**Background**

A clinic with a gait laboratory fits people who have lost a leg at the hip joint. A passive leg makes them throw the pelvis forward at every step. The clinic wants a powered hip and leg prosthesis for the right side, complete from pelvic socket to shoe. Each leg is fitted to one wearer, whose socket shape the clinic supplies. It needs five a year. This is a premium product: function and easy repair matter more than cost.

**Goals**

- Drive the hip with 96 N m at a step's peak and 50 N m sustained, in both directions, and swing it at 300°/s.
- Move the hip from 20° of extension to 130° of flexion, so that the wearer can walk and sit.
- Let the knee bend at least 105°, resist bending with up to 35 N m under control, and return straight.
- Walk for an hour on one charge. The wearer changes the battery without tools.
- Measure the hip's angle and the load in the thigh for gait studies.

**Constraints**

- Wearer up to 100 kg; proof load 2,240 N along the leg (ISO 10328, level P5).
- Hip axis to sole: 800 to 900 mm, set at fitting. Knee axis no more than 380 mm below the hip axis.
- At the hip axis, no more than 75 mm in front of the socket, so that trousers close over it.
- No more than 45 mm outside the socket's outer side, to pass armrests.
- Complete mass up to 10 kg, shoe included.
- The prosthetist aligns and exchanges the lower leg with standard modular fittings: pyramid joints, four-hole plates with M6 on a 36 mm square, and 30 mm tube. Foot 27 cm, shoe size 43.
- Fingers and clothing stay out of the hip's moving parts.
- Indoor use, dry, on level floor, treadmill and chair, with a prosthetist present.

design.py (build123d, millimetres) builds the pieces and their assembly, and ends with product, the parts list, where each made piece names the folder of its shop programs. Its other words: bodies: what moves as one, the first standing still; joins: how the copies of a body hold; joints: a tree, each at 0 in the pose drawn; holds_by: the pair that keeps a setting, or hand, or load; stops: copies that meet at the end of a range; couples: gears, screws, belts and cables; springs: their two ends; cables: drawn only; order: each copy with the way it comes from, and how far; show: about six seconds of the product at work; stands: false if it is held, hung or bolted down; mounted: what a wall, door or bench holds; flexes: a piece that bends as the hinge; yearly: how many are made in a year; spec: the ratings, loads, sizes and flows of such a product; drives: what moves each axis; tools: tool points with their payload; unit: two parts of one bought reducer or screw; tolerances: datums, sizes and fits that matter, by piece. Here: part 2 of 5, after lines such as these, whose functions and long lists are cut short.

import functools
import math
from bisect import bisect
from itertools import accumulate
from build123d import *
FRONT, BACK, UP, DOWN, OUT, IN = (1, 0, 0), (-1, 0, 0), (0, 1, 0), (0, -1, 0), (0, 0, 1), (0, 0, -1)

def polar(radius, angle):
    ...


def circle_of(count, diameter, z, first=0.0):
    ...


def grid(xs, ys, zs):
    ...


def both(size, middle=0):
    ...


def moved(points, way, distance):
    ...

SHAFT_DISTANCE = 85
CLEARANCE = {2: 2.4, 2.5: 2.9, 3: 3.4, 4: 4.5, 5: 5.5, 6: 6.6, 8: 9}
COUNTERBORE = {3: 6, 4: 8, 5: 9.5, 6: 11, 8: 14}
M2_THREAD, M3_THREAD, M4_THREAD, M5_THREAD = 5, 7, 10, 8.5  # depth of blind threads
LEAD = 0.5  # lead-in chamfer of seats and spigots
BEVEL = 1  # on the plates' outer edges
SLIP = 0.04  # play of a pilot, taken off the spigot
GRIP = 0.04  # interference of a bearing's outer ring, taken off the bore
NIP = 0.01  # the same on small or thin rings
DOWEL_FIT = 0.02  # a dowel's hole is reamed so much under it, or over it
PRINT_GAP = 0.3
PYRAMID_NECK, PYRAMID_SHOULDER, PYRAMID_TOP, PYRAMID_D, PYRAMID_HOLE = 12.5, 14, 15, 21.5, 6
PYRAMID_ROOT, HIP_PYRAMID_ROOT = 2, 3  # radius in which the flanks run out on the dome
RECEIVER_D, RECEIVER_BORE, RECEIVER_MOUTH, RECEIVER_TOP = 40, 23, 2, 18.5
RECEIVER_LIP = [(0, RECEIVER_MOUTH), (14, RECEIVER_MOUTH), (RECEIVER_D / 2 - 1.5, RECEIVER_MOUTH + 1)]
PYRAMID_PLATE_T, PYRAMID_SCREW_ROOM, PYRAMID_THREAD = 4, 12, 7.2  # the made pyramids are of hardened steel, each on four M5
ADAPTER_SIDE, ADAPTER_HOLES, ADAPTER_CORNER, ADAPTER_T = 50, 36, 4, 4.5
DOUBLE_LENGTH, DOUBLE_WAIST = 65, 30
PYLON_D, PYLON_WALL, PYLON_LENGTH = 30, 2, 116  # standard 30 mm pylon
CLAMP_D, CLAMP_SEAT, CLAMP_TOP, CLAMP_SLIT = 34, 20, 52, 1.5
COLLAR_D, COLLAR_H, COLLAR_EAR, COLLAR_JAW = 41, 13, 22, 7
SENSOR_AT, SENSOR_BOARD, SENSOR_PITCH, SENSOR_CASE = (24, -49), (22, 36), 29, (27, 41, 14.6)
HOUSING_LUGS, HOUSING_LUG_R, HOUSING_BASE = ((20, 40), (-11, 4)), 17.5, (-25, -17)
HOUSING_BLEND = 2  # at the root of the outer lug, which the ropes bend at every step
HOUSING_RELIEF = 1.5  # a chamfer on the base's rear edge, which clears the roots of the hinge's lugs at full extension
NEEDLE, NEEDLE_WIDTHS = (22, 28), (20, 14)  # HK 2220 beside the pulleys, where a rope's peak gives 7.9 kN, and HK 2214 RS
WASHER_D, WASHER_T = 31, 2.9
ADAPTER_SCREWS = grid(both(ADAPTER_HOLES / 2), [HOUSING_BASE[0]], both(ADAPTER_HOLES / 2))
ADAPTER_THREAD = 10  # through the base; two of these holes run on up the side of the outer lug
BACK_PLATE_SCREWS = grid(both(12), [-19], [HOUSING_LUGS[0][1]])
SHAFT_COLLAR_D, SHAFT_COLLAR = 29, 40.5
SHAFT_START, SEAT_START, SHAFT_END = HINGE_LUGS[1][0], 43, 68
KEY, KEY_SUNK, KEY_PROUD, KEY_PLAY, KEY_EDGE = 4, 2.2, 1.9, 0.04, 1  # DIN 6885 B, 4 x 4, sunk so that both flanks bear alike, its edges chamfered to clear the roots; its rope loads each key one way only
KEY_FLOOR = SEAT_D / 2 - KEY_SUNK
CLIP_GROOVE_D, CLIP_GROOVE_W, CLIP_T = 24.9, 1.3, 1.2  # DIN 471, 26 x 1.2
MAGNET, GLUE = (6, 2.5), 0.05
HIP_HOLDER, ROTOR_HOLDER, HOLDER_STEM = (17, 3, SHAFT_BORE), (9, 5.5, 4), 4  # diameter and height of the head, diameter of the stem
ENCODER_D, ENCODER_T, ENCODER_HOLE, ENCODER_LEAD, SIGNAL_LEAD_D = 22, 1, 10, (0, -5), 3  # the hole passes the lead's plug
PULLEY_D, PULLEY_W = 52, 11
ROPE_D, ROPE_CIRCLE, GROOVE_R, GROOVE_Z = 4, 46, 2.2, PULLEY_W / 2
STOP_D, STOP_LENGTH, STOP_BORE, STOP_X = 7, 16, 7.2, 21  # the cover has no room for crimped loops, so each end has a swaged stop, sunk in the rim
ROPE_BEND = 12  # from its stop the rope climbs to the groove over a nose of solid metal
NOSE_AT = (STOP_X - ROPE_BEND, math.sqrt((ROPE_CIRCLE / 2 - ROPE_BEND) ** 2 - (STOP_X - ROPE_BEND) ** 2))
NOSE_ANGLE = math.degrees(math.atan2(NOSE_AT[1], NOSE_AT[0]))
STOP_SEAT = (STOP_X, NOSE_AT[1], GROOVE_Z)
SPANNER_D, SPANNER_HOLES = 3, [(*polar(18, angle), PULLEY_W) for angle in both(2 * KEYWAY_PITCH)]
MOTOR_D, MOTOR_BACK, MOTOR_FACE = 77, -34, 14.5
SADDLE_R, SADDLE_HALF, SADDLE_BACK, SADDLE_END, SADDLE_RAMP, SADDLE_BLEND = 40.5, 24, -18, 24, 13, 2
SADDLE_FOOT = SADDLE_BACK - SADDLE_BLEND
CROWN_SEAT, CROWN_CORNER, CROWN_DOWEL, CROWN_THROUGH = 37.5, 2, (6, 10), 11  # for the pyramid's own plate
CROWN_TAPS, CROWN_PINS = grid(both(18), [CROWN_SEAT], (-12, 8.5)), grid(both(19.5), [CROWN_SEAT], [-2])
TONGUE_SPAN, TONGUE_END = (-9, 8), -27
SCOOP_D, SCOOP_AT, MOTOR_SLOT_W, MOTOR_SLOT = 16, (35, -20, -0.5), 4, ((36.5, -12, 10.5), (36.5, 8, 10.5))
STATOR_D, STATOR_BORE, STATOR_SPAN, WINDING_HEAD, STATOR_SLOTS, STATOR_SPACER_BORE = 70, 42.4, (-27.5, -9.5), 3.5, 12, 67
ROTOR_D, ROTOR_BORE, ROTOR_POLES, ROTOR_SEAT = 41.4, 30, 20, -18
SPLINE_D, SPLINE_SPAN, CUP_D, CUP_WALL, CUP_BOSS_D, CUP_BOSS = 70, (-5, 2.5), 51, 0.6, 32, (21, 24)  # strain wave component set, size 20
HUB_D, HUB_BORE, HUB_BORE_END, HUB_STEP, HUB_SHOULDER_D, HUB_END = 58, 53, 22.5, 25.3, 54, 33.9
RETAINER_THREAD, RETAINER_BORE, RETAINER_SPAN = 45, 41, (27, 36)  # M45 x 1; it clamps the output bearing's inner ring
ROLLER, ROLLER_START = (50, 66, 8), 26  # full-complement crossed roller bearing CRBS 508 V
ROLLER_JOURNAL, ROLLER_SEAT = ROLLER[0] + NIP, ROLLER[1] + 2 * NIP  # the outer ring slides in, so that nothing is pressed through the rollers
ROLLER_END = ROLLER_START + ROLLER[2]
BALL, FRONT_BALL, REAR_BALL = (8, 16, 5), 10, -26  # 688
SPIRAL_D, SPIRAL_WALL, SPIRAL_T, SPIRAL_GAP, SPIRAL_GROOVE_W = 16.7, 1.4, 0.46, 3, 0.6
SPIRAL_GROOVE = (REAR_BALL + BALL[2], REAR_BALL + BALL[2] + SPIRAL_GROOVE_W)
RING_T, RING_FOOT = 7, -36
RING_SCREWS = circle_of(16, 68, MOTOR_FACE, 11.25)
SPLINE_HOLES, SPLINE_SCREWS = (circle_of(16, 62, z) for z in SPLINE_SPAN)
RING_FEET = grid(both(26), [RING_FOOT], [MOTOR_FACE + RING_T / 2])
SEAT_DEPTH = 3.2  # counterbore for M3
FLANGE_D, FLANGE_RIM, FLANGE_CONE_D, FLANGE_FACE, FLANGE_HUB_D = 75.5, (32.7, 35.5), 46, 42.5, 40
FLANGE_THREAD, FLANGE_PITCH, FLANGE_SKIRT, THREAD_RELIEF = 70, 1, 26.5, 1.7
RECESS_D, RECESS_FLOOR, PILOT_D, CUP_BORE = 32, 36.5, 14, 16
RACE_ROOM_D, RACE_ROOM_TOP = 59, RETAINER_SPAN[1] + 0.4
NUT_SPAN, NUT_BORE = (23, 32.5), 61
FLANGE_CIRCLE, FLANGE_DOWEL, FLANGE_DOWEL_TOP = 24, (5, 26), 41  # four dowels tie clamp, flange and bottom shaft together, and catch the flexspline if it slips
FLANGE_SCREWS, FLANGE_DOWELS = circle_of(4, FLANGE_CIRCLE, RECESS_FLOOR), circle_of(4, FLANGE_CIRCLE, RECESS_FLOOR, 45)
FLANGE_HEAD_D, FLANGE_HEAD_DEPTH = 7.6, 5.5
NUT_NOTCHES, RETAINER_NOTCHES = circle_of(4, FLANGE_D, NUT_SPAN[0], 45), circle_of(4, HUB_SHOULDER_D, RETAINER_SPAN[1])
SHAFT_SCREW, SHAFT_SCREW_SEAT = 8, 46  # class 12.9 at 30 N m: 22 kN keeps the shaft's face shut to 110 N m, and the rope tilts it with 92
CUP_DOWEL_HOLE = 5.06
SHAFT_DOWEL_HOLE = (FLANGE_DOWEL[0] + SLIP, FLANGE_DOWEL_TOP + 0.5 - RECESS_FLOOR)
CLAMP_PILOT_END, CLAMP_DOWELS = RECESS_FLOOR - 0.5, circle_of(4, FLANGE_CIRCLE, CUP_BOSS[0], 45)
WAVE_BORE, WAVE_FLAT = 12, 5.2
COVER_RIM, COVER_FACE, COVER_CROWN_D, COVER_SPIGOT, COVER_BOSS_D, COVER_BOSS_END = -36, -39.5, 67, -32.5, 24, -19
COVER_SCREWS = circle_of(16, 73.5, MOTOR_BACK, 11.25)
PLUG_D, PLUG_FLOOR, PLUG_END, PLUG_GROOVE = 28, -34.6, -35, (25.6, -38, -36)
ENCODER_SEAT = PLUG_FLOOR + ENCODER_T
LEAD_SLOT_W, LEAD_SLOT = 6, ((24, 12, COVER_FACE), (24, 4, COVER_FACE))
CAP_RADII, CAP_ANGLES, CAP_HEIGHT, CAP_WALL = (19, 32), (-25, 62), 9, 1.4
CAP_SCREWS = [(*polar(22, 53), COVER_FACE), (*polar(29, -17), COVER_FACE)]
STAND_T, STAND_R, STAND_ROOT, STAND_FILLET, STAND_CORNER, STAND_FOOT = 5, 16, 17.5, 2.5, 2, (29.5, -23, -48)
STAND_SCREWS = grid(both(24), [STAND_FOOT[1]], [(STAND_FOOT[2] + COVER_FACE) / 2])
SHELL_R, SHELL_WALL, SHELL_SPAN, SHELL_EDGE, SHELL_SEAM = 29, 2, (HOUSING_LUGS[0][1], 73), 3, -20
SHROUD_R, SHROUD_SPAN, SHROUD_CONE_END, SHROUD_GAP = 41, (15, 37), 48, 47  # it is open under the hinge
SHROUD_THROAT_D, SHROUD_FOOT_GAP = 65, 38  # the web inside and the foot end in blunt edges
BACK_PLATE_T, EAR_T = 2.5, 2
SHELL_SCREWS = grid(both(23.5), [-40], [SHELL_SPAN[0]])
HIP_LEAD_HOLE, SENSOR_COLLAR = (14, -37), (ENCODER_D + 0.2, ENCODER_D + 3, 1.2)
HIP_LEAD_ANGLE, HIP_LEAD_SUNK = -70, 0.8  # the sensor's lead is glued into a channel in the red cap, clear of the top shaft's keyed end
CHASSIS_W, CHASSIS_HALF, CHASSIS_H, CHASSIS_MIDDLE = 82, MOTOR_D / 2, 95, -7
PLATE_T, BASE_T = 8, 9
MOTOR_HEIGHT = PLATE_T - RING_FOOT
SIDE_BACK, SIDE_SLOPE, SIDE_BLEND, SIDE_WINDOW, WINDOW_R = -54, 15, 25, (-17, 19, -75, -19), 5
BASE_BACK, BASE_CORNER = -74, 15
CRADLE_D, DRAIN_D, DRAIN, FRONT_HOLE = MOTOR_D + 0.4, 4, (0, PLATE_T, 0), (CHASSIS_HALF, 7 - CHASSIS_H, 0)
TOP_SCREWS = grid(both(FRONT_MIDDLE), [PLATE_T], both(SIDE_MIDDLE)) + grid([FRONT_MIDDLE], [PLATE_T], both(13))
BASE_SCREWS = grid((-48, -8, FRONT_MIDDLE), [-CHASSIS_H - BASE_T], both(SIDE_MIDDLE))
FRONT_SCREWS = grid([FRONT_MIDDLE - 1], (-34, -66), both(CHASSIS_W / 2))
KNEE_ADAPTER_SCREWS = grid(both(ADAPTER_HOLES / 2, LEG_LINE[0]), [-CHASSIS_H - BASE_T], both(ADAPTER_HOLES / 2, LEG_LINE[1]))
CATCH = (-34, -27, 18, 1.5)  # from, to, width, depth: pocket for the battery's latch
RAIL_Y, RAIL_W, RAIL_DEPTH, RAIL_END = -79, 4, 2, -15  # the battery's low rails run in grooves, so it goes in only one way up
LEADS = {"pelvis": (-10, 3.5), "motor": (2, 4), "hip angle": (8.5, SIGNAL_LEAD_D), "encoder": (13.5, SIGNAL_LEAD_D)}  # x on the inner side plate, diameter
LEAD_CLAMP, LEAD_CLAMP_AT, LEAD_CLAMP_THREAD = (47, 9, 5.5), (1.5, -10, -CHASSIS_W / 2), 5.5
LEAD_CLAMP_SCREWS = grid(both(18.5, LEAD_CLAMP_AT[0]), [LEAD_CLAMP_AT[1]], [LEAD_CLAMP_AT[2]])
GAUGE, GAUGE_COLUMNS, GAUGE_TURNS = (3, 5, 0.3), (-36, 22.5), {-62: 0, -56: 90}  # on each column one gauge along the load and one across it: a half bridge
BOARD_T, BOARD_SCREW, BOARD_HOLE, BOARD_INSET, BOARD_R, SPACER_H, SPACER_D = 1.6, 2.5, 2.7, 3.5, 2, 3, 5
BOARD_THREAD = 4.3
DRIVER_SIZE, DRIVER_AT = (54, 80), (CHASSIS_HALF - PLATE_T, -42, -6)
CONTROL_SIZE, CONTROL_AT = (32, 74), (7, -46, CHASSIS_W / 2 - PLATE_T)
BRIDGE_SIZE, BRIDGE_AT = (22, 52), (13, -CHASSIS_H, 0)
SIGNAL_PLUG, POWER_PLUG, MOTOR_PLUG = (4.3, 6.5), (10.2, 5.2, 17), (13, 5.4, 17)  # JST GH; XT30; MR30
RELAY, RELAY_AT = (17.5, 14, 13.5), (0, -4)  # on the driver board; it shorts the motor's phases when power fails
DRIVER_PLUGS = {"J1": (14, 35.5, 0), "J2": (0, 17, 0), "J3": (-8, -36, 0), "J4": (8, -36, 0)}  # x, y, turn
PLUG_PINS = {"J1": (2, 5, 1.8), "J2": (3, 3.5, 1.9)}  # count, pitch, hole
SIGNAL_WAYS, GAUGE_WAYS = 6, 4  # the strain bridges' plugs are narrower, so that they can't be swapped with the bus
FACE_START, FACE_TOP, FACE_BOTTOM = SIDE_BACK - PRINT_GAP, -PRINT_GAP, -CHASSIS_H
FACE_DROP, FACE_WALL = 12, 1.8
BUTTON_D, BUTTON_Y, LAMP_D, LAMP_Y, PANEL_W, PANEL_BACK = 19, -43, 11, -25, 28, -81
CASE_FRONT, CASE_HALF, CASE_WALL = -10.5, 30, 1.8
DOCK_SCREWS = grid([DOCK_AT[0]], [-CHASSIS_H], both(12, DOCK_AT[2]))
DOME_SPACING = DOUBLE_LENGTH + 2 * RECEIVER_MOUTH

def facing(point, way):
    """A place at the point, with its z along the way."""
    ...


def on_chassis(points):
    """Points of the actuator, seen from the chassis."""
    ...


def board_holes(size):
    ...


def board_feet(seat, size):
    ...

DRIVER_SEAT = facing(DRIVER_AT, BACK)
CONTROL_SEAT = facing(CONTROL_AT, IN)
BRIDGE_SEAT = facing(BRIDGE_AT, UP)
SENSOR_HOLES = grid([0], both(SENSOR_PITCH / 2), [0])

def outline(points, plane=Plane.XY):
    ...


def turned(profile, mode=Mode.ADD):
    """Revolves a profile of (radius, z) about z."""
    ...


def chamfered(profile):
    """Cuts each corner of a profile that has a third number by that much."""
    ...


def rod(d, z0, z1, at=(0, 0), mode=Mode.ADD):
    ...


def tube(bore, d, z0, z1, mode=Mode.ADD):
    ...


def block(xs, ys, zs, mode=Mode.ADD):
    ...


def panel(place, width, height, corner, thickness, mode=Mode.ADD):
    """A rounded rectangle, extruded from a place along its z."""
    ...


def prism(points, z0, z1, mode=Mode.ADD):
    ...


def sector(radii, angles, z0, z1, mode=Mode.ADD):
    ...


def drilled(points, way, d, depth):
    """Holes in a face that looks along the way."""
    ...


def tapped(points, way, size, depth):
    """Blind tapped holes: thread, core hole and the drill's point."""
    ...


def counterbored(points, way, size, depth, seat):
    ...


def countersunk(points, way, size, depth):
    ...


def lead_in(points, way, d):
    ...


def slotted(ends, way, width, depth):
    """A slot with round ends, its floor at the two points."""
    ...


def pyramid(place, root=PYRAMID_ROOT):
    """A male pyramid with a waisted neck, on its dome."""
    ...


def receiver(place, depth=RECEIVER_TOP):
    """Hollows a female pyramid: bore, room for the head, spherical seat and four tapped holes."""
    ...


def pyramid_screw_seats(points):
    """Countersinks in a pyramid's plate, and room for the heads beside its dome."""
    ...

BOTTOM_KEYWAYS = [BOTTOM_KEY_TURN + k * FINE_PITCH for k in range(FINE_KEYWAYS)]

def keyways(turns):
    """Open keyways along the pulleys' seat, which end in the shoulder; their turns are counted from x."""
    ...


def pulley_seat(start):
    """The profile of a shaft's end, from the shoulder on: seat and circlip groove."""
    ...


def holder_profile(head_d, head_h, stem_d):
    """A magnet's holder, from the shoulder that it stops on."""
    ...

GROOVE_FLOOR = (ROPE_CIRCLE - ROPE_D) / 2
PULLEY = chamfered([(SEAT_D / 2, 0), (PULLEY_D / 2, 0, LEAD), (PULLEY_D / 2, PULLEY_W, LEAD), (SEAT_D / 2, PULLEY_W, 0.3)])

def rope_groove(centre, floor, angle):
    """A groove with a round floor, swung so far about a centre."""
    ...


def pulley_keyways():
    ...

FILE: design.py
def make_pulley():
    with BuildPart() as pulley:
        turned(PULLEY)
        rope_groove((0, 0), GROOVE_FLOOR, 360)
        rope_groove(NOSE_AT, ROPE_BEND - ROPE_D / 2, NOSE_ANGLE)
        drilled([STOP_SEAT], UP, STOP_BORE, PULLEY_D)
        extrude(pulley_keyways(), PULLEY_W, dir=OUT, mode=Mode.SUBTRACT)
        drilled(SPANNER_HOLES, OUT, SPANNER_D, PULLEY_W)
    return pulley.part


def make_rope_stop():
    with BuildPart() as stop:
        turned(chamfered([(0, -STOP_LENGTH), (STOP_D / 2, -STOP_LENGTH, LEAD), (STOP_D / 2, 0), (0, 0)]))
    return stop.part


def make_key():
    with BuildPart() as key:
        block((KEY_FLOOR, KEY_FLOOR + KEY), both(KEY / 2), (0, PULLEY_W - KEY_PLAY))
        chamfer(key.edges().filter_by(Axis.Z), KEY_EDGE)
    return key.part


def make_circlip():
    with BuildPart() as clip:
        with BuildSketch():
            with Locations((0, -0.5)):
                Circle(CLIP_GROOVE_D / 2 + 2.1)
            with Locations([polar(CLIP_GROOVE_D / 2 + 2.2, angle) for angle in (77, 103)]):
                Circle(2.1)
                Circle(1, mode=Mode.SUBTRACT)
            Circle(CLIP_GROOVE_D / 2, mode=Mode.SUBTRACT)
            Rectangle(1.6, 20, align=(Align.CENTER, Align.MIN), mode=Mode.SUBTRACT)
        extrude(amount=CLIP_T)
    return clip.part


BOTTOM_SHAFT = chamfered([
    (CLEARANCE[SHAFT_SCREW] / 2, RECESS_FLOOR), ((RECESS_D - SLIP) / 2, RECESS_FLOOR, LEAD), ((RECESS_D - SLIP) / 2, SEAT_START, 0.3), *pulley_seat(SEAT_START),
    (COUNTERBORE[SHAFT_SCREW] / 2, SHAFT_END), (COUNTERBORE[SHAFT_SCREW] / 2, SHAFT_SCREW_SEAT), (CLEARANCE[SHAFT_SCREW] / 2, SHAFT_SCREW_SEAT)])


def make_bottom_shaft():
    with BuildPart() as shaft:
        turned(BOTTOM_SHAFT)
        keyways(BOTTOM_KEYWAYS)
        drilled(FLANGE_DOWELS, IN, *SHAFT_DOWEL_HOLE)
    return shaft.part


# ================================================================ Bearing housing
def adapter_outline(side=ADAPTER_SIDE):
    return chamfered([(x * side / 2, y * side / 2, ADAPTER_CORNER) for x, y in ((-1, -1), (1, -1), (1, 1), (-1, 1))])


def make_bearing_housing():
    with BuildPart() as housing:
        extrude(outline(adapter_outline(), Plane(facing((0, HOUSING_BASE[0], 0), UP))), HOUSING_BASE[1] - HOUSING_BASE[0], dir=UP)
        chamfer(housing.edges().group_by(Axis.Y)[-1].sort_by(Axis.X)[0], HOUSING_RELIEF)
        for z0, z1 in HOUSING_LUGS:
            block(both(HOUSING_LUG_R), (HOUSING_BASE[0], 0), (z0, z1))
            rod(2 * HOUSING_LUG_R, z0, z1)
            rod(NEEDLE[1] - GRIP, z0, z1, mode=Mode.SUBTRACT)
        fillet(housing.edges().filter_by(Axis.X).sort_by_distance((0, HOUSING_BASE[1], HOUSING_LUGS[0][0]))[0], HOUSING_BLEND)
        lead_in([(0, 0, HOUSING_LUGS[0][1])], OUT, NEEDLE[1] - GRIP)
        lead_in([(0, 0, HOUSING_LUGS[1][0])], IN, NEEDLE[1] - GRIP)
        tapped(ADAPTER_SCREWS, DOWN, 6, ADAPTER_THREAD)
        tapped(BACK_PLATE_SCREWS, OUT, 3, M3_THREAD)
    return housing.part


def make_needle_bearing(width):
    bore, outside = NEEDLE
    with BuildPart() as bearing:
        turned([(bore / 2 + 0.3, 0), (outside / 2 - 0.4, 0), (outside / 2, 0.4), (outside / 2, width - 0.4), (outside / 2 - 0.4, width), (bore / 2 + 0.3, width),
                (bore / 2 + 0.3, width - 1.5), (bore / 2, width - 1.5), (bore / 2, 1.5), (bore / 2 + 0.3, 1.5)])
    return bearing.part


THRUST_WASHER = chamfered([(NEEDLE[0] / 2 + 0.05, 0), (WASHER_D / 2, 0, 0.3), (WASHER_D / 2, WASHER_T, 0.3), (NEEDLE[0] / 2 + 0.05, WASHER_T, LEAD)])


def make_thrust_washer():
    with BuildPart() as washer:
        turned(THRUST_WASHER)
    return washer.part


# ================================================================ Pyramid adapters and pylon
ADAPTER_CORNERS = grid(both(ADAPTER_HOLES / 2), both(ADAPTER_HOLES / 2), [0])


def make_female_adapter():
    flange = RECEIVER_TOP - ADAPTER_T
    with BuildPart() as adapter:
        turned([*RECEIVER_LIP, (RECEIVER_D / 2, RECEIVER_MOUTH + 2), (RECEIVER_D / 2, flange), (0, flange)])
        drilled(moved(ADAPTER_CORNERS, OUT, flange), OUT, 14, flange)
        prism(adapter_outline(), flange, RECEIVER_TOP)
        receiver(Pos())
        countersunk(moved(ADAPTER_CORNERS, OUT, flange), IN, 6, ADAPTER_T)
    return adapter.part


def make_male_adapter():
    with BuildPart() as adapter:
        prism(adapter_outline(), -ADAPTER_T, 0)
        pyramid(Pos())
        countersunk(ADAPTER_CORNERS, OUT, 6, ADAPTER_T)
    return adapter.part


def make_double_adapter():
    half = [*RECEIVER_LIP, (RECEIVER_D / 2, RECEIVER_MOUTH + 2), (RECEIVER_D / 2, 15), (CLAMP_D / 2, 19), (CLAMP_D / 2, 23), (DOUBLE_WAIST / 2, 25), (DOUBLE_WAIST / 2, 30), (CLAMP_D / 2, 31)]
    with BuildPart() as adapter:
        turned([*half, *((r, DOME_SPACING - z) for r, z in half[::-1])])
        receiver(Pos(), DOME_SPACING / 2)
        receiver(Pos(0, 0, DOME_SPACING) * Rot(180, 0, 0), DOME_SPACING / 2)
    return adapter.part


def make_tube_clamp():
    with BuildPart() as clamp:
        turned([*RECEIVER_LIP, (RECEIVER_D / 2, RECEIVER_MOUTH + 2), (RECEIVER_D / 2, 14), (CLAMP_D / 2, CLAMP_SEAT), (CLAMP_D / 2, CLAMP_TOP),
                (PYLON_D / 2 + LEAD, CLAMP_TOP), (PYLON_D / 2, CLAMP_TOP - LEAD), (PYLON_D / 2, CLAMP_SEAT), (0, CLAMP_SEAT)])
        receiver(Pos(), CLAMP_SEAT)
        block((-CLAMP_D, 0), both(CLAMP_SLIT / 2), (CLAMP_SEAT + 8, CLAMP_TOP), Mode.SUBTRACT)
    return clamp.part


COLLAR_SCREW = (-COLLAR_EAR, COLLAR_JAW, CLAMP_TOP - COLLAR_H / 2)


def make_clamp_collar():
    with BuildPart() as collar:
        turned(chamfered([(CLAMP_D / 2, CLAMP_TOP - COLLAR_H), (COLLAR_D / 2, CLAMP_TOP - COLLAR_H, 1.5), (COLLAR_D / 2, CLAMP_TOP, 1.5), (CLAMP_D / 2, CLAMP_TOP)]))
        panel(facing(COLLAR_SCREW, DOWN), 9.6, COLLAR_H - 3, 4, 2 * COLLAR_JAW)
        block((-COLLAR_D, 0), both(CLAMP_SLIT / 2), (0, CLAMP_TOP), Mode.SUBTRACT)
        drilled([COLLAR_SCREW], UP, 5, 2 * COLLAR_JAW + 6)
        drilled([COLLAR_SCREW], UP, CLEARANCE[5], COLLAR_JAW)
        drilled([COLLAR_SCREW], DOWN, 9, 10)
    return collar.part


PYLON = chamfered([(PYLON_D / 2 - PYLON_WALL, 0), (PYLON_D / 2, 0, LEAD), (PYLON_D / 2, PYLON_LENGTH, LEAD), (PYLON_D / 2 - PYLON_WALL, PYLON_LENGTH)])


def make_pylon():
    with BuildPart() as pylon:
        turned(PYLON)
    return pylon.part


# ================================================================ Actuator
MOTOR_DOME = facing((0, CROWN_SEAT + PYRAMID_PLATE_T, 0), UP)
MOTOR_HOUSING = chamfered([
    (STATOR_D / 2, MOTOR_BACK, 0.3), (MOTOR_D / 2, MOTOR_BACK), (MOTOR_D / 2, MOTOR_FACE), (HUB_D / 2, MOTOR_FACE), (HUB_D / 2, HUB_STEP, LEAD), (HUB_SHOULDER_D / 2, HUB_STEP),
    (HUB_SHOULDER_D / 2, ROLLER_START), (ROLLER_JOURNAL / 2, ROLLER_START), (ROLLER_JOURNAL / 2, HUB_END, 0.3), (RETAINER_THREAD / 2, HUB_END), (RETAINER_THREAD / 2, HUB_BORE_END),
    (HUB_BORE / 2, HUB_BORE_END, LEAD), (HUB_BORE / 2, SPLINE_SPAN[1], LEAD), (SPLINE_D / 2, SPLINE_SPAN[1])])


def make_actuator_housing():
    with BuildPart() as housing:
        for (z0, z1), end in (((SADDLE_FOOT, MOTOR_FACE), SADDLE_END), (TONGUE_SPAN, TONGUE_END)):
            with BuildSketch(Plane.XY.offset(z0)):
                with BuildLine():
                    front = ThreePointArc(polar(SADDLE_R, end), polar(SADDLE_R, 30), polar(SADDLE_R, 40))
                    Polyline(front @ 1, (SADDLE_HALF, CROWN_SEAT), (-SADDLE_HALF, CROWN_SEAT), polar(MOTOR_D / 2, 148), (0, 0), polar(MOTOR_D / 2, end - SADDLE_RAMP), front @ 0)
                make_face()
            extrude(amount=z1 - z0, dir=OUT)
        turned([(MOTOR_D / 2, SADDLE_FOOT), (MOTOR_D, SADDLE_FOOT), (MOTOR_D, SADDLE_BACK), (MOTOR_D / 2 + SADDLE_BLEND, SADDLE_BACK)], Mode.SUBTRACT)
        rod(MOTOR_D - 4, MOTOR_BACK, HUB_END, mode=Mode.SUBTRACT)
        turned(MOTOR_HOUSING)
        block(both(MOTOR_D), (CROWN_SEAT, MOTOR_D), (SADDLE_FOOT - LEAD, MOTOR_FACE), Mode.SUBTRACT)
        tapped([tap for tap in CROWN_TAPS if tap[2] > 0], UP, 5, PYRAMID_THREAD)
        drilled([tap for tap in CROWN_TAPS if tap[2] < 0], UP, 5, CROWN_THROUGH)
        drilled(CROWN_PINS, UP, CROWN_DOWEL[0] - DOWEL_FIT, CROWN_THROUGH)
        drilled([SCOOP_AT], BACK, SCOOP_D, 10)
        slotted(MOTOR_SLOT, FRONT, MOTOR_SLOT_W, 3)
        tapped(RING_SCREWS, OUT, 3, M3_THREAD)
        drilled(SPLINE_SCREWS, IN, 3, MOTOR_FACE - SPLINE_SPAN[1])
        tapped(COVER_SCREWS, IN, 2, M2_THREAD)
    return housing.part


def on_crown(points):
    """Holes of the housing's seat, seen from the foot of the dome."""
    return [(x, -z, 0) for x, _, z in points]


def make_pyramid_plate():
    # Two dowels take the twist into the housing, and the inner screws 2.9 kN each of their 8 kN of preload
    with BuildPart() as plate:
        pyramid(Pos(), HIP_PYRAMID_ROOT)
        block(both(SADDLE_HALF), both(MOTOR_D), (-PYRAMID_PLATE_T, 0))
        panel(Pos(0, -(SADDLE_BACK + MOTOR_FACE) / 2, -PYRAMID_PLATE_T), 2 * SADDLE_HALF, MOTOR_FACE - SADDLE_BACK, CROWN_CORNER, PYRAMID_PLATE_T + PYRAMID_TOP, Mode.INTERSECT)
        pyramid_screw_seats(on_crown(CROWN_TAPS))
        drilled(on_crown(CROWN_PINS), OUT, CROWN_DOWEL[0] + DOWEL_FIT, PYRAMID_PLATE_T)
    return plate.part


STATOR_SPACER = chamfered([
    (STATOR_SPACER_BORE / 2, STATOR_SPAN[1]), (STATOR_D / 2 - 0.05, STATOR_SPAN[1]), (STATOR_D / 2 - 0.05, SPLINE_SPAN[0], 0.3), (STATOR_SPACER_BORE / 2, SPLINE_SPAN[0])])


def make_stator_spacer():
    with BuildPart() as spacer:
        turned(STATOR_SPACER)
    return spacer.part


def make_stator():
    low, high = STATOR_SPAN
    with BuildPart() as stator:
        tube(STATOR_BORE, STATOR_D - SLIP, low, high)
        with PolarLocations(0, STATOR_SLOTS):
            block((STATOR_BORE / 2 + 1.5, STATOR_D / 2 - 2.5), both(5.2), (low - WINDING_HEAD, high + WINDING_HEAD))
        with PolarLocations(0, STATOR_SLOTS, 180 / STATOR_SLOTS):
            block((0, STATOR_BORE / 2 + 1.2), both(0.8), STATOR_SPAN, Mode.SUBTRACT)
    return stator.part


def make_rotor():
    with BuildPart() as rotor:
        tube(ROTOR_BORE, ROTOR_D, *STATOR_SPAN)
        with PolarLocations(0, ROTOR_POLES):
            block((ROTOR_D / 2 - 2.5, ROTOR_D), both(0.4), STATOR_SPAN, Mode.SUBTRACT)
    return rotor.part


BALL_JOURNAL, BALL_SEAT, BALL_SLIDE, BALL_SHOULDER_D, RING_RELIEF_D = BALL[0] + 0.008, BALL[1] - NIP, BALL[1] + NIP, 10, 12.4  # m5; M6; G6
REAR_JOURNAL = BALL[0] - 0.02  # the rear bearing comes with the end cover; it slides on, and is bonded with retaining compound
PRELOAD_GAP, PRELOAD_FREE, PRELOAD_T, PRELOAD_BORE = 1, 1.5, 0.2, 12.6  # a wave washer preloads the bearings, and takes up the tolerances along the rotor
PRELOAD_SEAT = FRONT_BALL + BALL[2] + PRELOAD_GAP
ROTOR_SHAFT = chamfered([
    (0, REAR_BALL + HOLDER_STEM + 0.5), (ROTOR_HOLDER[2] / 2, REAR_BALL + HOLDER_STEM + 0.5), (ROTOR_HOLDER[2] / 2, REAR_BALL), (REAR_JOURNAL / 2, REAR_BALL, 0.3),
    (REAR_JOURNAL / 2, REAR_BALL + BALL[2]), (BALL_SHOULDER_D / 2, REAR_BALL + BALL[2]), (BALL_SHOULDER_D / 2, ROTOR_SEAT), ((ROTOR_BORE - SLIP) / 2, ROTOR_SEAT, LEAD),
    ((ROTOR_BORE - SLIP) / 2, STATOR_SPAN[1]), (16.5, STATOR_SPAN[1]), (16.5, STATOR_SPAN[1] + 2), (9, STATOR_SPAN[1] + 2), (9, SPLINE_SPAN[0]), ((WAVE_BORE - SLIP) / 2, SPLINE_SPAN[0]),
    ((WAVE_BORE - SLIP) / 2, SPLINE_SPAN[1] + 1, LEAD), (BALL_SHOULDER_D / 2, SPLINE_SPAN[1] + 1), (BALL_SHOULDER_D / 2, FRONT_BALL), (BALL_JOURNAL / 2, FRONT_BALL),
    (BALL_JOURNAL / 2, FRONT_BALL + BALL[2], 0.3), (0, FRONT_BALL + BALL[2])])


def make_rotor_shaft():
    with BuildPart() as shaft:
        turned(ROTOR_SHAFT)
        block((WAVE_FLAT, WAVE_BORE), both(WAVE_BORE), (SPLINE_SPAN[0], FRONT_BALL), Mode.SUBTRACT)
    return shaft.part


def make_rotor_magnet_holder():
    with BuildPart() as holder:
        turned(holder_profile(*ROTOR_HOLDER))
    return holder.part


def make_wave_generator():
    with BuildPart() as generator:
        with BuildSketch(Plane.XY.offset(SPLINE_SPAN[0])):
            Circle(CUP_D / 2 - CUP_WALL - 0.05)
            with BuildSketch(mode=Mode.SUBTRACT):
                Circle(WAVE_BORE / 2)
                split(bisect_by=Plane.YZ.offset(WAVE_FLAT), keep=Keep.BOTTOM)
        extrude(amount=SPLINE_SPAN[1] - SPLINE_SPAN[0])
        drilled(circle_of(6, 26, SPLINE_SPAN[1], 30), OUT, 6, 10)
        tube(38, 46, SPLINE_SPAN[1] - 1, SPLINE_SPAN[1], Mode.SUBTRACT)
    return generator.part


def make_flexspline():
    low, high = CUP_BOSS
    with BuildPart() as cup:
        turned([(CUP_D / 2 - CUP_WALL, SPLINE_SPAN[0]), (CUP_D / 2, SPLINE_SPAN[0]), (CUP_D / 2, low + CUP_WALL), (CUP_BOSS_D / 2, low + CUP_WALL), (CUP_BOSS_D / 2, high),
                (CUP_BORE / 2, high), (CUP_BORE / 2, low), (CUP_D / 2 - CUP_WALL, low)])
        drilled(FLANGE_SCREWS, OUT, CLEARANCE[4], RECESS_FLOOR - low)
        drilled(FLANGE_DOWELS, OUT, CUP_DOWEL_HOLE, RECESS_FLOOR - low)
    return cup.part


def make_circular_spline():
    with BuildPart() as spline:
        turned(chamfered([(CUP_D / 2 + 0.1, SPLINE_SPAN[0], 0.3), ((SPLINE_D - SLIP) / 2, SPLINE_SPAN[0]), ((SPLINE_D - SLIP) / 2, SPLINE_SPAN[1], LEAD), (CUP_D / 2 + 0.1, SPLINE_SPAN[1], 0.3)]))
        counterbored(SPLINE_HOLES, IN, 3, SPLINE_SPAN[1] - SPLINE_SPAN[0], SEAT_DEPTH)
    return spline.part


CLAMP_PLATE = chamfered([
    (BALL_SLIDE / 2, FRONT_BALL, 0.3), (CUP_BOSS_D / 2, FRONT_BALL, 0.3), (CUP_BOSS_D / 2, CUP_BOSS[0], LEAD), ((CUP_BORE - SLIP) / 2, CUP_BOSS[0]),
    ((CUP_BORE - SLIP) / 2, CUP_BOSS[1] - 0.3, LEAD), ((PILOT_D - SLIP) / 2, CUP_BOSS[1] - 0.3), ((PILOT_D - SLIP) / 2, CLAMP_PILOT_END, LEAD),
    (SHAFT_SCREW / 2, CLAMP_PILOT_END), (SHAFT_SCREW / 2, PRELOAD_SEAT), (BALL_SLIDE / 2, PRELOAD_SEAT)])


def make_preload_washer():
    """Three waves at their free height, which is more than the gap that they sit in."""
    rise = (PRELOAD_FREE - PRELOAD_T) / 2
    wave = lambda d: Edge.make_spline([(*polar(d / 2, a), rise * (1 + math.cos(math.radians(3 * a)))) for a in range(0, 360, 15)], periodic=True, parameters=list(range(25)))
    with BuildPart() as washer:
        add(Solid.extrude(Face.make_surface_from_curves(wave(PRELOAD_BORE), wave(BALL[1] - 0.2)), (0, 0, PRELOAD_T)))
    return washer.part


def make_flexspline_clamp():
    with BuildPart() as clamp:
        turned(CLAMP_PLATE)
        drilled(FLANGE_SCREWS, OUT, 4, RECESS_FLOOR - FRONT_BALL)
        drilled(CLAMP_DOWELS, OUT, FLANGE_DOWEL[0] - DOWEL_FIT, CUP_BOSS[0] - FRONT_BALL)
    return clamp.part


RELIEF_D, NUT_RELIEF_D = FLANGE_THREAD - 1.6 * FLANGE_PITCH, FLANGE_THREAD + 0.4 * FLANGE_PITCH
DRIVE_FLANGE = chamfered([
    (ROLLER_SEAT / 2, FLANGE_SKIRT, LEAD), (FLANGE_THREAD / 2, FLANGE_SKIRT, 0.6), (FLANGE_THREAD / 2, FLANGE_RIM[0] - THREAD_RELIEF), (RELIEF_D / 2, FLANGE_RIM[0] - THREAD_RELIEF),
    (RELIEF_D / 2, FLANGE_RIM[0]), (FLANGE_D / 2, FLANGE_RIM[0]), (FLANGE_D / 2, FLANGE_RIM[1]), (FLANGE_CONE_D / 2, FLANGE_FACE), (RECESS_D / 2, FLANGE_FACE, LEAD),
    (RECESS_D / 2, RECESS_FLOOR), (PILOT_D / 2, RECESS_FLOOR), (PILOT_D / 2, CUP_BOSS[1], LEAD), (FLANGE_HUB_D / 2, CUP_BOSS[1], LEAD), (FLANGE_HUB_D / 2, RACE_ROOM_TOP),
    (RACE_ROOM_D / 2, RACE_ROOM_TOP), (RACE_ROOM_D / 2, ROLLER_END), (ROLLER_SEAT / 2, ROLLER_END)])


def make_drive_flange():
    with BuildPart() as flange:
        turned(DRIVE_FLANGE)
        drilled(FLANGE_SCREWS, OUT, CLEARANCE[4], RECESS_FLOOR - CUP_BOSS[1])
        drilled(FLANGE_SCREWS, OUT, FLANGE_HEAD_D, FLANGE_HEAD_DEPTH)
        drilled(FLANGE_DOWELS, OUT, FLANGE_DOWEL[0] + DOWEL_FIT, RECESS_FLOOR - CUP_BOSS[1])
    return flange.part


BEARING_NUT = chamfered([
    (NUT_BORE / 2, NUT_SPAN[0]), (FLANGE_D / 2, NUT_SPAN[0], LEAD), (FLANGE_D / 2, NUT_SPAN[1], LEAD), (FLANGE_THREAD / 2, NUT_SPAN[1]), (FLANGE_THREAD / 2, ROLLER_START + THREAD_RELIEF),
    (NUT_RELIEF_D / 2, ROLLER_START + THREAD_RELIEF), (NUT_RELIEF_D / 2, ROLLER_START), (NUT_BORE / 2, ROLLER_START)])
NOTCH_D, NOTCH_DEPTH = 4, 1.5  # for a hook spanner


def make_bearing_nut():
    with BuildPart() as nut:
        turned(BEARING_NUT)
        drilled(NUT_NOTCHES, IN, NOTCH_D, NOTCH_DEPTH)
    return nut.part


RETAINER_RELIEF_D = RETAINER_THREAD - 1.6 * FLANGE_PITCH
BEARING_RETAINER = chamfered([
    (RETAINER_BORE / 2, RETAINER_SPAN[0]), (RETAINER_THREAD / 2, RETAINER_SPAN[0], 0.6), (RETAINER_THREAD / 2, ROLLER_END - THREAD_RELIEF), (RETAINER_RELIEF_D / 2, ROLLER_END - THREAD_RELIEF),
    (RETAINER_RELIEF_D / 2, ROLLER_END), (HUB_SHOULDER_D / 2, ROLLER_END), (HUB_SHOULDER_D / 2, RETAINER_SPAN[1]), (RETAINER_BORE / 2, RETAINER_SPAN[1], LEAD)])


def make_bearing_retainer():
    with BuildPart() as retainer:
        turned(BEARING_RETAINER)
        drilled(RETAINER_NOTCHES, OUT, NOTCH_D, RETAINER_SPAN[1] - ROLLER_END)
    return retainer.part

END_COVER = chamfered([
    (PLUG_D / 2, COVER_FACE, LEAD), (COVER_CROWN_D / 2, COVER_FACE, 1.5), (COVER_CROWN_D / 2, COVER_RIM), (MOTOR_D / 2 - 0.1, COVER_RIM), (MOTOR_D / 2 - 0.1, MOTOR_BACK),
    ((STATOR_D - SLIP) / 2, MOTOR_BACK), ((STATOR_D - SLIP) / 2, COVER_SPIGOT, LEAD), (COVER_BOSS_D / 2, COVER_SPIGOT), (COVER_BOSS_D / 2, COVER_BOSS_END, LEAD),
    (BALL_SEAT / 2, COVER_BOSS_END, 0.3), (BALL_SEAT / 2, SPIRAL_GROOVE[1]), (SPIRAL_D / 2, SPIRAL_GROOVE[1]), (SPIRAL_D / 2, SPIRAL_GROOVE[0]), (BALL_SEAT / 2, SPIRAL_GROOVE[0]),
    (BALL_SEAT / 2, REAR_BALL), (RING_RELIEF_D / 2, REAR_BALL), (RING_RELIEF_D / 2, ENCODER_SEAT),
    ((ENCODER_D + GLUE) / 2, ENCODER_SEAT), ((ENCODER_D + GLUE) / 2, PLUG_FLOOR, 0.3), (PLUG_D / 2, PLUG_FLOOR)])


def make_end_cover():
    with BuildPart() as cover:
        turned(END_COVER)
        drilled(COVER_SCREWS, OUT, CLEARANCE[2], 3)
        slotted(LEAD_SLOT, OUT, LEAD_SLOT_W, COVER_SPIGOT - COVER_FACE)
        drilled(CAP_SCREWS, IN, 2, COVER_SPIGOT - COVER_FACE)
    return cover.part


def make_spiral_ring():
    with BuildPart() as ring:
        tube(SPIRAL_D - 2 * SPIRAL_WALL, SPIRAL_D, 0, SPIRAL_T)
        block(both(SPIRAL_GAP / 2), (0, SPIRAL_D), (0, SPIRAL_T), Mode.SUBTRACT)
    return ring.part


def make_lead_cap():
    (r0, r1), (a0, a1), top = CAP_RADII, CAP_ANGLES, COVER_FACE - CAP_HEIGHT
    with BuildPart() as cap:
        sector(CAP_RADII, CAP_ANGLES, top, COVER_FACE)
        fillet(cap.edges().group_by(Axis.Z)[0].filter_by(GeomType.CIRCLE), 2)
        sector((r0 + CAP_WALL, r1 - CAP_WALL), (a0 + 16, a1 - 17), top + CAP_WALL, COVER_FACE, Mode.SUBTRACT)
        block(both(2.5, LEAD_SLOT[0][0] - 1.5), (-20, 0), (top, COVER_FACE), Mode.SUBTRACT)
        drilled(CAP_SCREWS, OUT, CLEARANCE[2], CAP_HEIGHT)
        drilled(moved(CAP_SCREWS, IN, 4), OUT, 4.2, CAP_HEIGHT)
    return cap.part


def make_encoder():
    with BuildPart() as encoder:
        rod(ENCODER_D, 0, ENCODER_T)
        block(both(2.5), both(2.2), (ENCODER_T, ENCODER_T + 1))
    return encoder.part


def make_grommet():
    r, bore, end = ENCODER_HOLE / 2, SIGNAL_LEAD_D / 2 + 0.05, COVER_FACE - STAND_T - PLUG_END
    with BuildPart() as grommet:
        turned(chamfered([(bore, end), (r, end, 0.3), (r, 0), (r + 1.2, 0), (r + 1.2, 1, 0.4), (bore, 1, 0.4)]))
    return grommet.part


def make_attachment_ring():
    with BuildPart() as ring:
        with BuildSketch(Plane.XY.offset(MOTOR_FACE)):
            Circle(MOTOR_D / 2)
            with Locations((0, RING_FOOT / 2)):
                Rectangle(MOTOR_D, -RING_FOOT)
            Circle((HUB_D + SLIP) / 2, mode=Mode.SUBTRACT)
        extrude(amount=RING_T)
        lead_in([(0, 0, MOTOR_FACE)], IN, HUB_D + SLIP)
        counterbored(moved(RING_SCREWS, OUT, RING_T), OUT, 3, RING_T, SEAT_DEPTH)
        tapped(RING_FEET, DOWN, 4, M4_THREAD)
    return ring.part


def make_inner_attachment():
    half, top, back = STAND_FOOT
    r, (groove_d, groove_low, groove_high) = (PLUG_D - 2 * SLIP) / 2, PLUG_GROOVE
    with BuildPart() as stand:
        block(both(half), (RING_FOOT, top), (back, COVER_FACE))
        with BuildSketch(Plane.XY.offset(COVER_FACE - STAND_T)) as web:
            with BuildLine():
                eye = ThreePointArc(polar(STAND_R, 4), (0, STAND_R), polar(STAND_R, 176))
                Polyline(eye @ 1, (-STAND_ROOT, top), (-half, top), (-half, RING_FOOT), (half, RING_FOOT), (half, top), (STAND_ROOT, top), eye @ 0)
            make_face()
            fillet([v for v in web.vertices() if abs(abs(v.X) - STAND_ROOT) < 0.01], STAND_FILLET)
        extrude(amount=STAND_T, dir=OUT)
        fillet([edge for edge in stand.edges().filter_by(Axis.Y) if abs(edge.center().X) > half - 0.01], STAND_CORNER)
        turned(chamfered([(0, COVER_FACE), (r, COVER_FACE), (r, groove_low), (groove_d / 2, groove_low), (groove_d / 2, groove_high), (r, groove_high), (r, PLUG_END, 0.3), (0, PLUG_END)]))
        drilled([(*ENCODER_LEAD, PLUG_END)], OUT, ENCODER_HOLE, 12)
        drilled(STAND_SCREWS, UP, CLEARANCE[4], top - RING_FOOT)
    return stand.part


# ================================================================ Pulley cover
def capsule(inset, z0, z1, edge=0.0):
    """The body round both pairs of pulleys."""
    with BuildPart(mode=Mode.PRIVATE) as body:
        with BuildSketch(Plane.XY.offset(z0)):
            with Locations((0, -SHAFT_DISTANCE / 2)):
                SlotCenterToCenter(SHAFT_DISTANCE, 2 * (SHELL_R - inset), rotation=90)
        extrude(amount=z1 - z0)
        if edge:
            fillet(body.edges().group_by(Axis.Z)[-1], edge)
    return body.part


def shroud(inset):
    """The body round the drive flange and the attachment ring, standing on the top plate."""
    r, (start, end), foot = SHROUD_R - inset, SHROUD_SPAN, RING_FOOT + PRINT_GAP
    with BuildPart(mode=Mode.PRIVATE) as body:
        turned([(0, start), (r, start), (r, end - inset / 2), (SHELL_R - 3 - inset / 2, SHROUD_CONE_END - inset), (0, SHROUD_CONE_END - inset)])
        block(both(r), (foot, 0), (start, end - 4 - inset))
        if not inset:
            block(both(r), (-r, foot), (start, SHROUD_FOOT_END), Mode.SUBTRACT)
    return Pos(0, -SHAFT_DISTANCE) * body.part


SHELL_ROOM = (SHELL_SPAN[0], SHELL_SPAN[1] - SHELL_WALL)
BACK_PLATE_FACE = SHELL_SPAN[0] + BACK_PLATE_T
SHROUD_FOOT_END = CHASSIS_MIDDLE + CHASSIS_W / 2 + PRINT_GAP


def make_pulley_cover():
    with BuildPart() as cover:
        add(capsule(0, *SHELL_SPAN, SHELL_EDGE))
        add(shroud(0))
        add(capsule(SHELL_WALL, *SHELL_ROOM, 1), mode=Mode.SUBTRACT)
        with BuildPart(mode=Mode.PRIVATE) as wall:
            rod(2 * SHROUD_R, SHROUD_SPAN[1] - 1, BACK_PLATE_FACE, (0, -SHAFT_DISTANCE))
            add(capsule(0, SHROUD_SPAN[1] - 1, BACK_PLATE_FACE), mode=Mode.INTERSECT)
            rod(SHROUD_THROAT_D, SHROUD_SPAN[1] - 1, BACK_PLATE_FACE, (0, -SHAFT_DISTANCE), Mode.SUBTRACT)
        add(wall.part)
        add(shroud(SHELL_WALL), mode=Mode.SUBTRACT)
        block(both(SHROUD_GAP / 2), (-SHAFT_DISTANCE, 0), (SHROUD_SPAN[0], SHROUD_SPAN[1] - SHELL_WALL), Mode.SUBTRACT)
        rod(2 * (SHELL_R - SHELL_WALL), SHELL_SPAN[0], SHROUD_CONE_END, (0, -SHAFT_DISTANCE), Mode.SUBTRACT)
        for x, y, _ in TOP_SCREWS[:4]:
            block(both(4.2, x), both(3, RING_FOOT - SHAFT_DISTANCE), (SHROUD_SPAN[0], SHROUD_FOOT_END), Mode.SUBTRACT)
        block(both(SHROUD_FOOT_GAP / 2), (-SHAFT_DISTANCE - SHROUD_R, -SHAFT_DISTANCE), (SHROUD_SPAN[0], SHROUD_FOOT_END), Mode.SUBTRACT)
        block(both(SHELL_R), (SHELL_SEAM, SHELL_R), SHELL_SPAN, Mode.SUBTRACT)
        for x, y, _ in SHELL_SCREWS:
            rod(8, BACK_PLATE_FACE + EAR_T, SHELL_ROOM[1] + 1, (x, y))
        drilled(moved(SHELL_SCREWS, OUT, BACK_PLATE_T + EAR_T), IN, 2.3, 11)
    return cover.part


def make_red_cap():
    inset, lap = SHELL_WALL + PRINT_GAP, 4
    with BuildPart() as cap:
        add(capsule(0, *SHELL_SPAN, SHELL_EDGE))
        add(capsule(SHELL_WALL, *SHELL_ROOM, 1), mode=Mode.SUBTRACT)
        block(both(SHELL_R), (SHELL_SEAM, SHELL_R), SHELL_SPAN, Mode.INTERSECT)
        with BuildPart(mode=Mode.PRIVATE) as lip:
            add(capsule(inset, BACK_PLATE_FACE, SHELL_ROOM[1] - PRINT_GAP, 1))
            block(both(SHELL_R), (SHELL_SEAM - lap, SHELL_SEAM), SHELL_SPAN, Mode.INTERSECT)
            block(both(SHELL_R - 1), (SHELL_SEAM, SHELL_SEAM + lap), (BACK_PLATE_FACE, SHELL_ROOM[1] + 0.5))
            block(both(SHELL_R - inset - 1.4), (-SHELL_R, 0), (0, SHELL_ROOM[1] - PRINT_GAP - 1.2), Mode.SUBTRACT)
            block((HIP_LEAD_HOLE[0] - 18, HIP_LEAD_HOLE[0]), (-SHELL_R, 0), (0, SHELL_SPAN[1]), Mode.SUBTRACT)
        add(lip.part)
        sector([d / 2 for d in SENSOR_COLLAR[:2]], (-50, 270), SHELL_ROOM[1] - SENSOR_COLLAR[2], SHELL_ROOM[1] + 0.5)  # it centres the hip angle sensor, and is open for its lead
        slotted([(*polar(r, HIP_LEAD_ANGLE), SHELL_ROOM[1] + HIP_LEAD_SUNK) for r in (ENCODER_D / 2, SHELL_R)], IN, SIGNAL_LEAD_D + 1, HIP_LEAD_SUNK)
        for x, y, _ in SHELL_SCREWS:
            block(both(SHELL_R - inset - abs(x), x), (y - 4, SHELL_SEAM), (BACK_PLATE_FACE, BACK_PLATE_FACE + EAR_T))
        drilled(SHELL_SCREWS, IN, 3.2, BACK_PLATE_T + EAR_T)
    return cap.part


def make_back_plate():
    with BuildPart() as plate:
        add(capsule(SHELL_WALL + PRINT_GAP, SHELL_SPAN[0], BACK_PLATE_FACE))
        rod(2 * (SHROUD_R + PRINT_GAP), *SHELL_SPAN, (0, -SHAFT_DISTANCE), Mode.SUBTRACT)
        block(both(SHELL_R), (-SHAFT_DISTANCE, SHELL_SCREWS[0][1] - 7), SHELL_SPAN, Mode.SUBTRACT)
        rod(SHAFT_COLLAR_D + 2, *SHELL_SPAN, mode=Mode.SUBTRACT)
        slotted([(HIP_LEAD_HOLE[0], y, SHELL_SPAN[0]) for y in (HIP_LEAD_HOLE[1], -SHAFT_DISTANCE)], OUT, SIGNAL_LEAD_D + 1, BACK_PLATE_T)
        countersunk(moved(BACK_PLATE_SCREWS, OUT, BACK_PLATE_T), OUT, 3, BACK_PLATE_T)
        drilled(SHELL_SCREWS, IN, 3.2, BACK_PLATE_T)
    return plate.part


RING_BOLTS = [(x, 0, z) for x, _, z in on_chassis(RING_FEET)]
STAND_BOLTS = [(x, PLATE_T, z) for x, _, z in on_chassis(STAND_SCREWS)]
RING_BOLT_SEAT = 4.2
BASE_TAPS, BASE_THREAD = board_feet(BRIDGE_SEAT, BRIDGE_SIZE) + DOCK_SCREWS, 6


def make_top_plate():
    with BuildPart() as plate:
        panel(facing((0, 0, 0), UP), 2 * CHASSIS_HALF, CHASSIS_W, 2, PLATE_T)
        chamfer(plate.edges().group_by(Axis.Y)[-1], BEVEL / 2)
        rod(CRADLE_D, *both(CHASSIS_W), (0, MOTOR_HEIGHT), Mode.SUBTRACT)
        drilled([DRAIN], UP, DRAIN_D, PLATE_T)
        drilled(TOP_SCREWS, UP, CLEARANCE[4], PLATE_T)
        counterbored(RING_BOLTS, DOWN, 4, PLATE_T, RING_BOLT_SEAT)
        drilled(STAND_BOLTS, UP, 4, PLATE_T)
        panel(facing((sum(CATCH[:2]) / 2, 0, 0), UP), CATCH[1] - CATCH[0], CATCH[2], 2.2, CATCH[3], Mode.SUBTRACT)
    return plate.part


def on_side(points, side, y):
    """The screws that go into the top or bottom edge of a side plate."""
    return [(x, y, z) for x, _, z in points if side * z > CHASSIS_W / 2 - PLATE_T]


def side_screws(side):
    return [point for point in FRONT_SCREWS if side * point[2] > 0]


def rail_groove(side):
    return [(x, RAIL_Y, side * (CHASSIS_W / 2 - PLATE_T + RAIL_DEPTH)) for x in (SIDE_BACK - RAIL_W, RAIL_END)]


def side_plate(side):
    """The outer (1) or inner (-1) wall of the chassis."""
    x0, x1, y0, y1 = SIDE_WINDOW
    inner, outer = side * (CHASSIS_W / 2 - PLATE_T), side * CHASSIS_W / 2
    with BuildPart() as plate:
        with BuildSketch(Plane.XY.offset(min(inner, outer))) as face:
            Polygon((SIDE_BACK, -CHASSIS_H), (CHASSIS_HALF, -CHASSIS_H), (CHASSIS_HALF, 0), (-CHASSIS_HALF - 1, 0), (SIDE_BACK, -SIDE_SLOPE), align=None)
            fillet(face.vertices().group_by(Axis.X)[0].sort_by(Axis.Y)[-1], SIDE_BLEND)
            with Locations(((x0 + x1) / 2, (y0 + y1) / 2)):
                RectangleRounded(x1 - x0, y1 - y0, WINDOW_R, mode=Mode.SUBTRACT)
        extrude(amount=PLATE_T)
        chamfer(plate.faces().sort_by(Axis.Z)[-(side > 0)].inner_wires()[0].edges(), BEVEL)
        tapped(on_side(TOP_SCREWS, side, 0), UP, 4, M4_THREAD)
        tapped(on_side(BASE_SCREWS, side, -CHASSIS_H), DOWN, 4, M4_THREAD)
        countersunk(side_screws(side), (0, 0, side), 4, PLATE_T)
        slotted(rail_groove(side), (0, 0, -side), RAIL_W + 2 * PRINT_GAP, RAIL_DEPTH)
        if side > 0:
            tapped(board_feet(CONTROL_SEAT, CONTROL_SIZE), IN, BOARD_SCREW, BOARD_THREAD)
        else:
            tapped(LEAD_CLAMP_SCREWS, IN, 3, LEAD_CLAMP_THREAD)
    return plate.part


def make_outer_side_plate():
    return side_plate(1)


def make_inner_side_plate():
    return side_plate(-1)


def front_edge_holes(side):
    return moved(side_screws(side), IN, side * PLATE_T)


def make_front_plate():
    with BuildPart() as plate:
        block((CHASSIS_HALF - PLATE_T, CHASSIS_HALF), (-CHASSIS_H, 0), both(CHASSIS_W / 2 - PLATE_T))
        tapped(moved(TOP_SCREWS[4:], DOWN, PLATE_T), UP, 4, M4_THREAD)
        for side in (1, -1):
            tapped(front_edge_holes(side), (0, 0, side), 4, M4_THREAD)
        tapped(board_feet(DRIVER_SEAT, DRIVER_SIZE), BACK, BOARD_SCREW, BOARD_THREAD)
        drilled([FRONT_HOLE], FRONT, DRAIN_D, PLATE_T)
    return plate.part


def make_base_plate():
    half = CHASSIS_W / 2
    edge = chamfered([(BASE_BACK, -half, BASE_CORNER), (CHASSIS_HALF, -half, 1), (CHASSIS_HALF, half, 1), (BASE_BACK, half, BASE_CORNER)])
    with BuildPart() as plate:
        extrude(outline(edge, Plane(facing((0, -CHASSIS_H, 0), DOWN))), BASE_T, dir=DOWN)
        drilled(BASE_SCREWS, DOWN, CLEARANCE[4], BASE_T)
        drilled(KNEE_ADAPTER_SCREWS, DOWN, 6, BASE_T)
        tapped(BASE_TAPS, UP, BOARD_SCREW, BASE_THREAD)
    return plate.part


def make_lead_clamp():
    # It keeps a pull off the plugs. The ribs that bite into the sheaths are left off
    length, width, height = LEAD_CLAMP
    with BuildPart() as clamp:
        panel(Pos(), length, width, 2, height)
        with BuildSketch(Plane.XZ):
            for x, d in LEADS.values():
                with Locations((x - LEAD_CLAMP_AT[0], 0)):
                    SlotOverall(2 * d, d, rotation=90)
        extrude(amount=width, both=True, mode=Mode.SUBTRACT)
        countersunk([(x - LEAD_CLAMP_AT[0], 0, height) for x, _, _ in LEAD_CLAMP_SCREWS], OUT, 3, height)
    return clamp.part


def make_strain_gauge():
    with BuildPart() as gauge:
        block(both(GAUGE[0] / 2), both(GAUGE[1] / 2), (0, GAUGE[2]))
    return gauge.part


# ================================================================ Boards
def bare_board(size, holes):
    with BuildPart() as board:
        panel(Pos(), *size, BOARD_R, BOARD_T)
        drilled(holes, IN, BOARD_HOLE, BOARD_T)
    return board.part


def make_driver_board():
    with BuildPart() as board:
        add(bare_board(DRIVER_SIZE, board_holes(DRIVER_SIZE)))
        for name, (count, pitch, d) in PLUG_PINS.items():
            with Locations(DRIVER_PLUGS[name][:2]), GridLocations(pitch, 0, count, 1):
                Hole(d / 2)
    return board.part


def make_controller_board():
    return bare_board(CONTROL_SIZE, board_holes(CONTROL_SIZE))


def make_bridge_board():
    return bare_board(BRIDGE_SIZE, board_holes(BRIDGE_SIZE))


def make_pelvic_board():
    return bare_board(SENSOR_BOARD, SENSOR_HOLES)


def make_spacer():
    with BuildPart() as spacer:
        tube(BOARD_HOLE, SPACER_D, 0, SPACER_H)
    return spacer.part


def plug(width, depth, height):
    """A keyed socket with its plug in it."""
    with BuildPart() as body:
        prism(chamfered([(-width / 2, -depth / 2), (width / 2, -depth / 2, 1.2), (width / 2, depth / 2, 1.2), (-width / 2, depth / 2)]), 0, height * 0.65)
        block(both(width / 2 - 1), both(depth / 2 - 0.6), (0, height))
    return body.part


def make_signal_plug(ways=SIGNAL_WAYS):
    return plug(1.25 * ways + 3.25, *SIGNAL_PLUG)


def make_power_plug():
    return plug(*POWER_PLUG)


def make_motor_plug():
    return plug(*MOTOR_PLUG)


def make_damping_relay():
    with BuildPart() as relay:
        panel(Pos(), *RELAY[:2], 1, RELAY[2])
    return relay.part


# ================================================================ Battery
def face_section(y, back, half, inset):
    """A level section of the battery's face: a keel, and on each side a crowned panel and a cheek of two facets, with a step at each seam."""
    back, half, front = back + inset, half - inset, FACE_START + 2 * inset
    facets = [((0, 0), (1.5, 0.28), (4.1, 0.56)), ((4.9, 0.56), (6.7, 0.71), (9, 0.85)), ((9.8, 0.85), (12.2, 0.94), (15, 1))]  # forward of the keel, share of the half width
    with BuildSketch(Plane(facing((0, y, 0), UP))) as section:
        with BuildLine():
            for side in (1, -1):
                arcs = [ThreePointArc(*((back + x, side * share * half) for x, share in facet)) for facet in facets]
                for arc, following in zip(arcs, arcs[1:]):
                    Line(arc @ 1, following @ 0)
                Polyline(arcs[-1] @ 1, (front, side * half), (front, 0))
        make_face()
    return section.sketch


def battery_side(inset):
    """The battery's outline from the side, with its roof sloping away behind the top plate."""
    low, high, back = FACE_BOTTOM + inset, FACE_TOP - inset, PANEL_BACK - 3
    return [(back, low), (CASE_FRONT - inset, low), (CASE_FRONT - inset, high), (-CHASSIS_HALF, high), (back, high - FACE_DROP)]
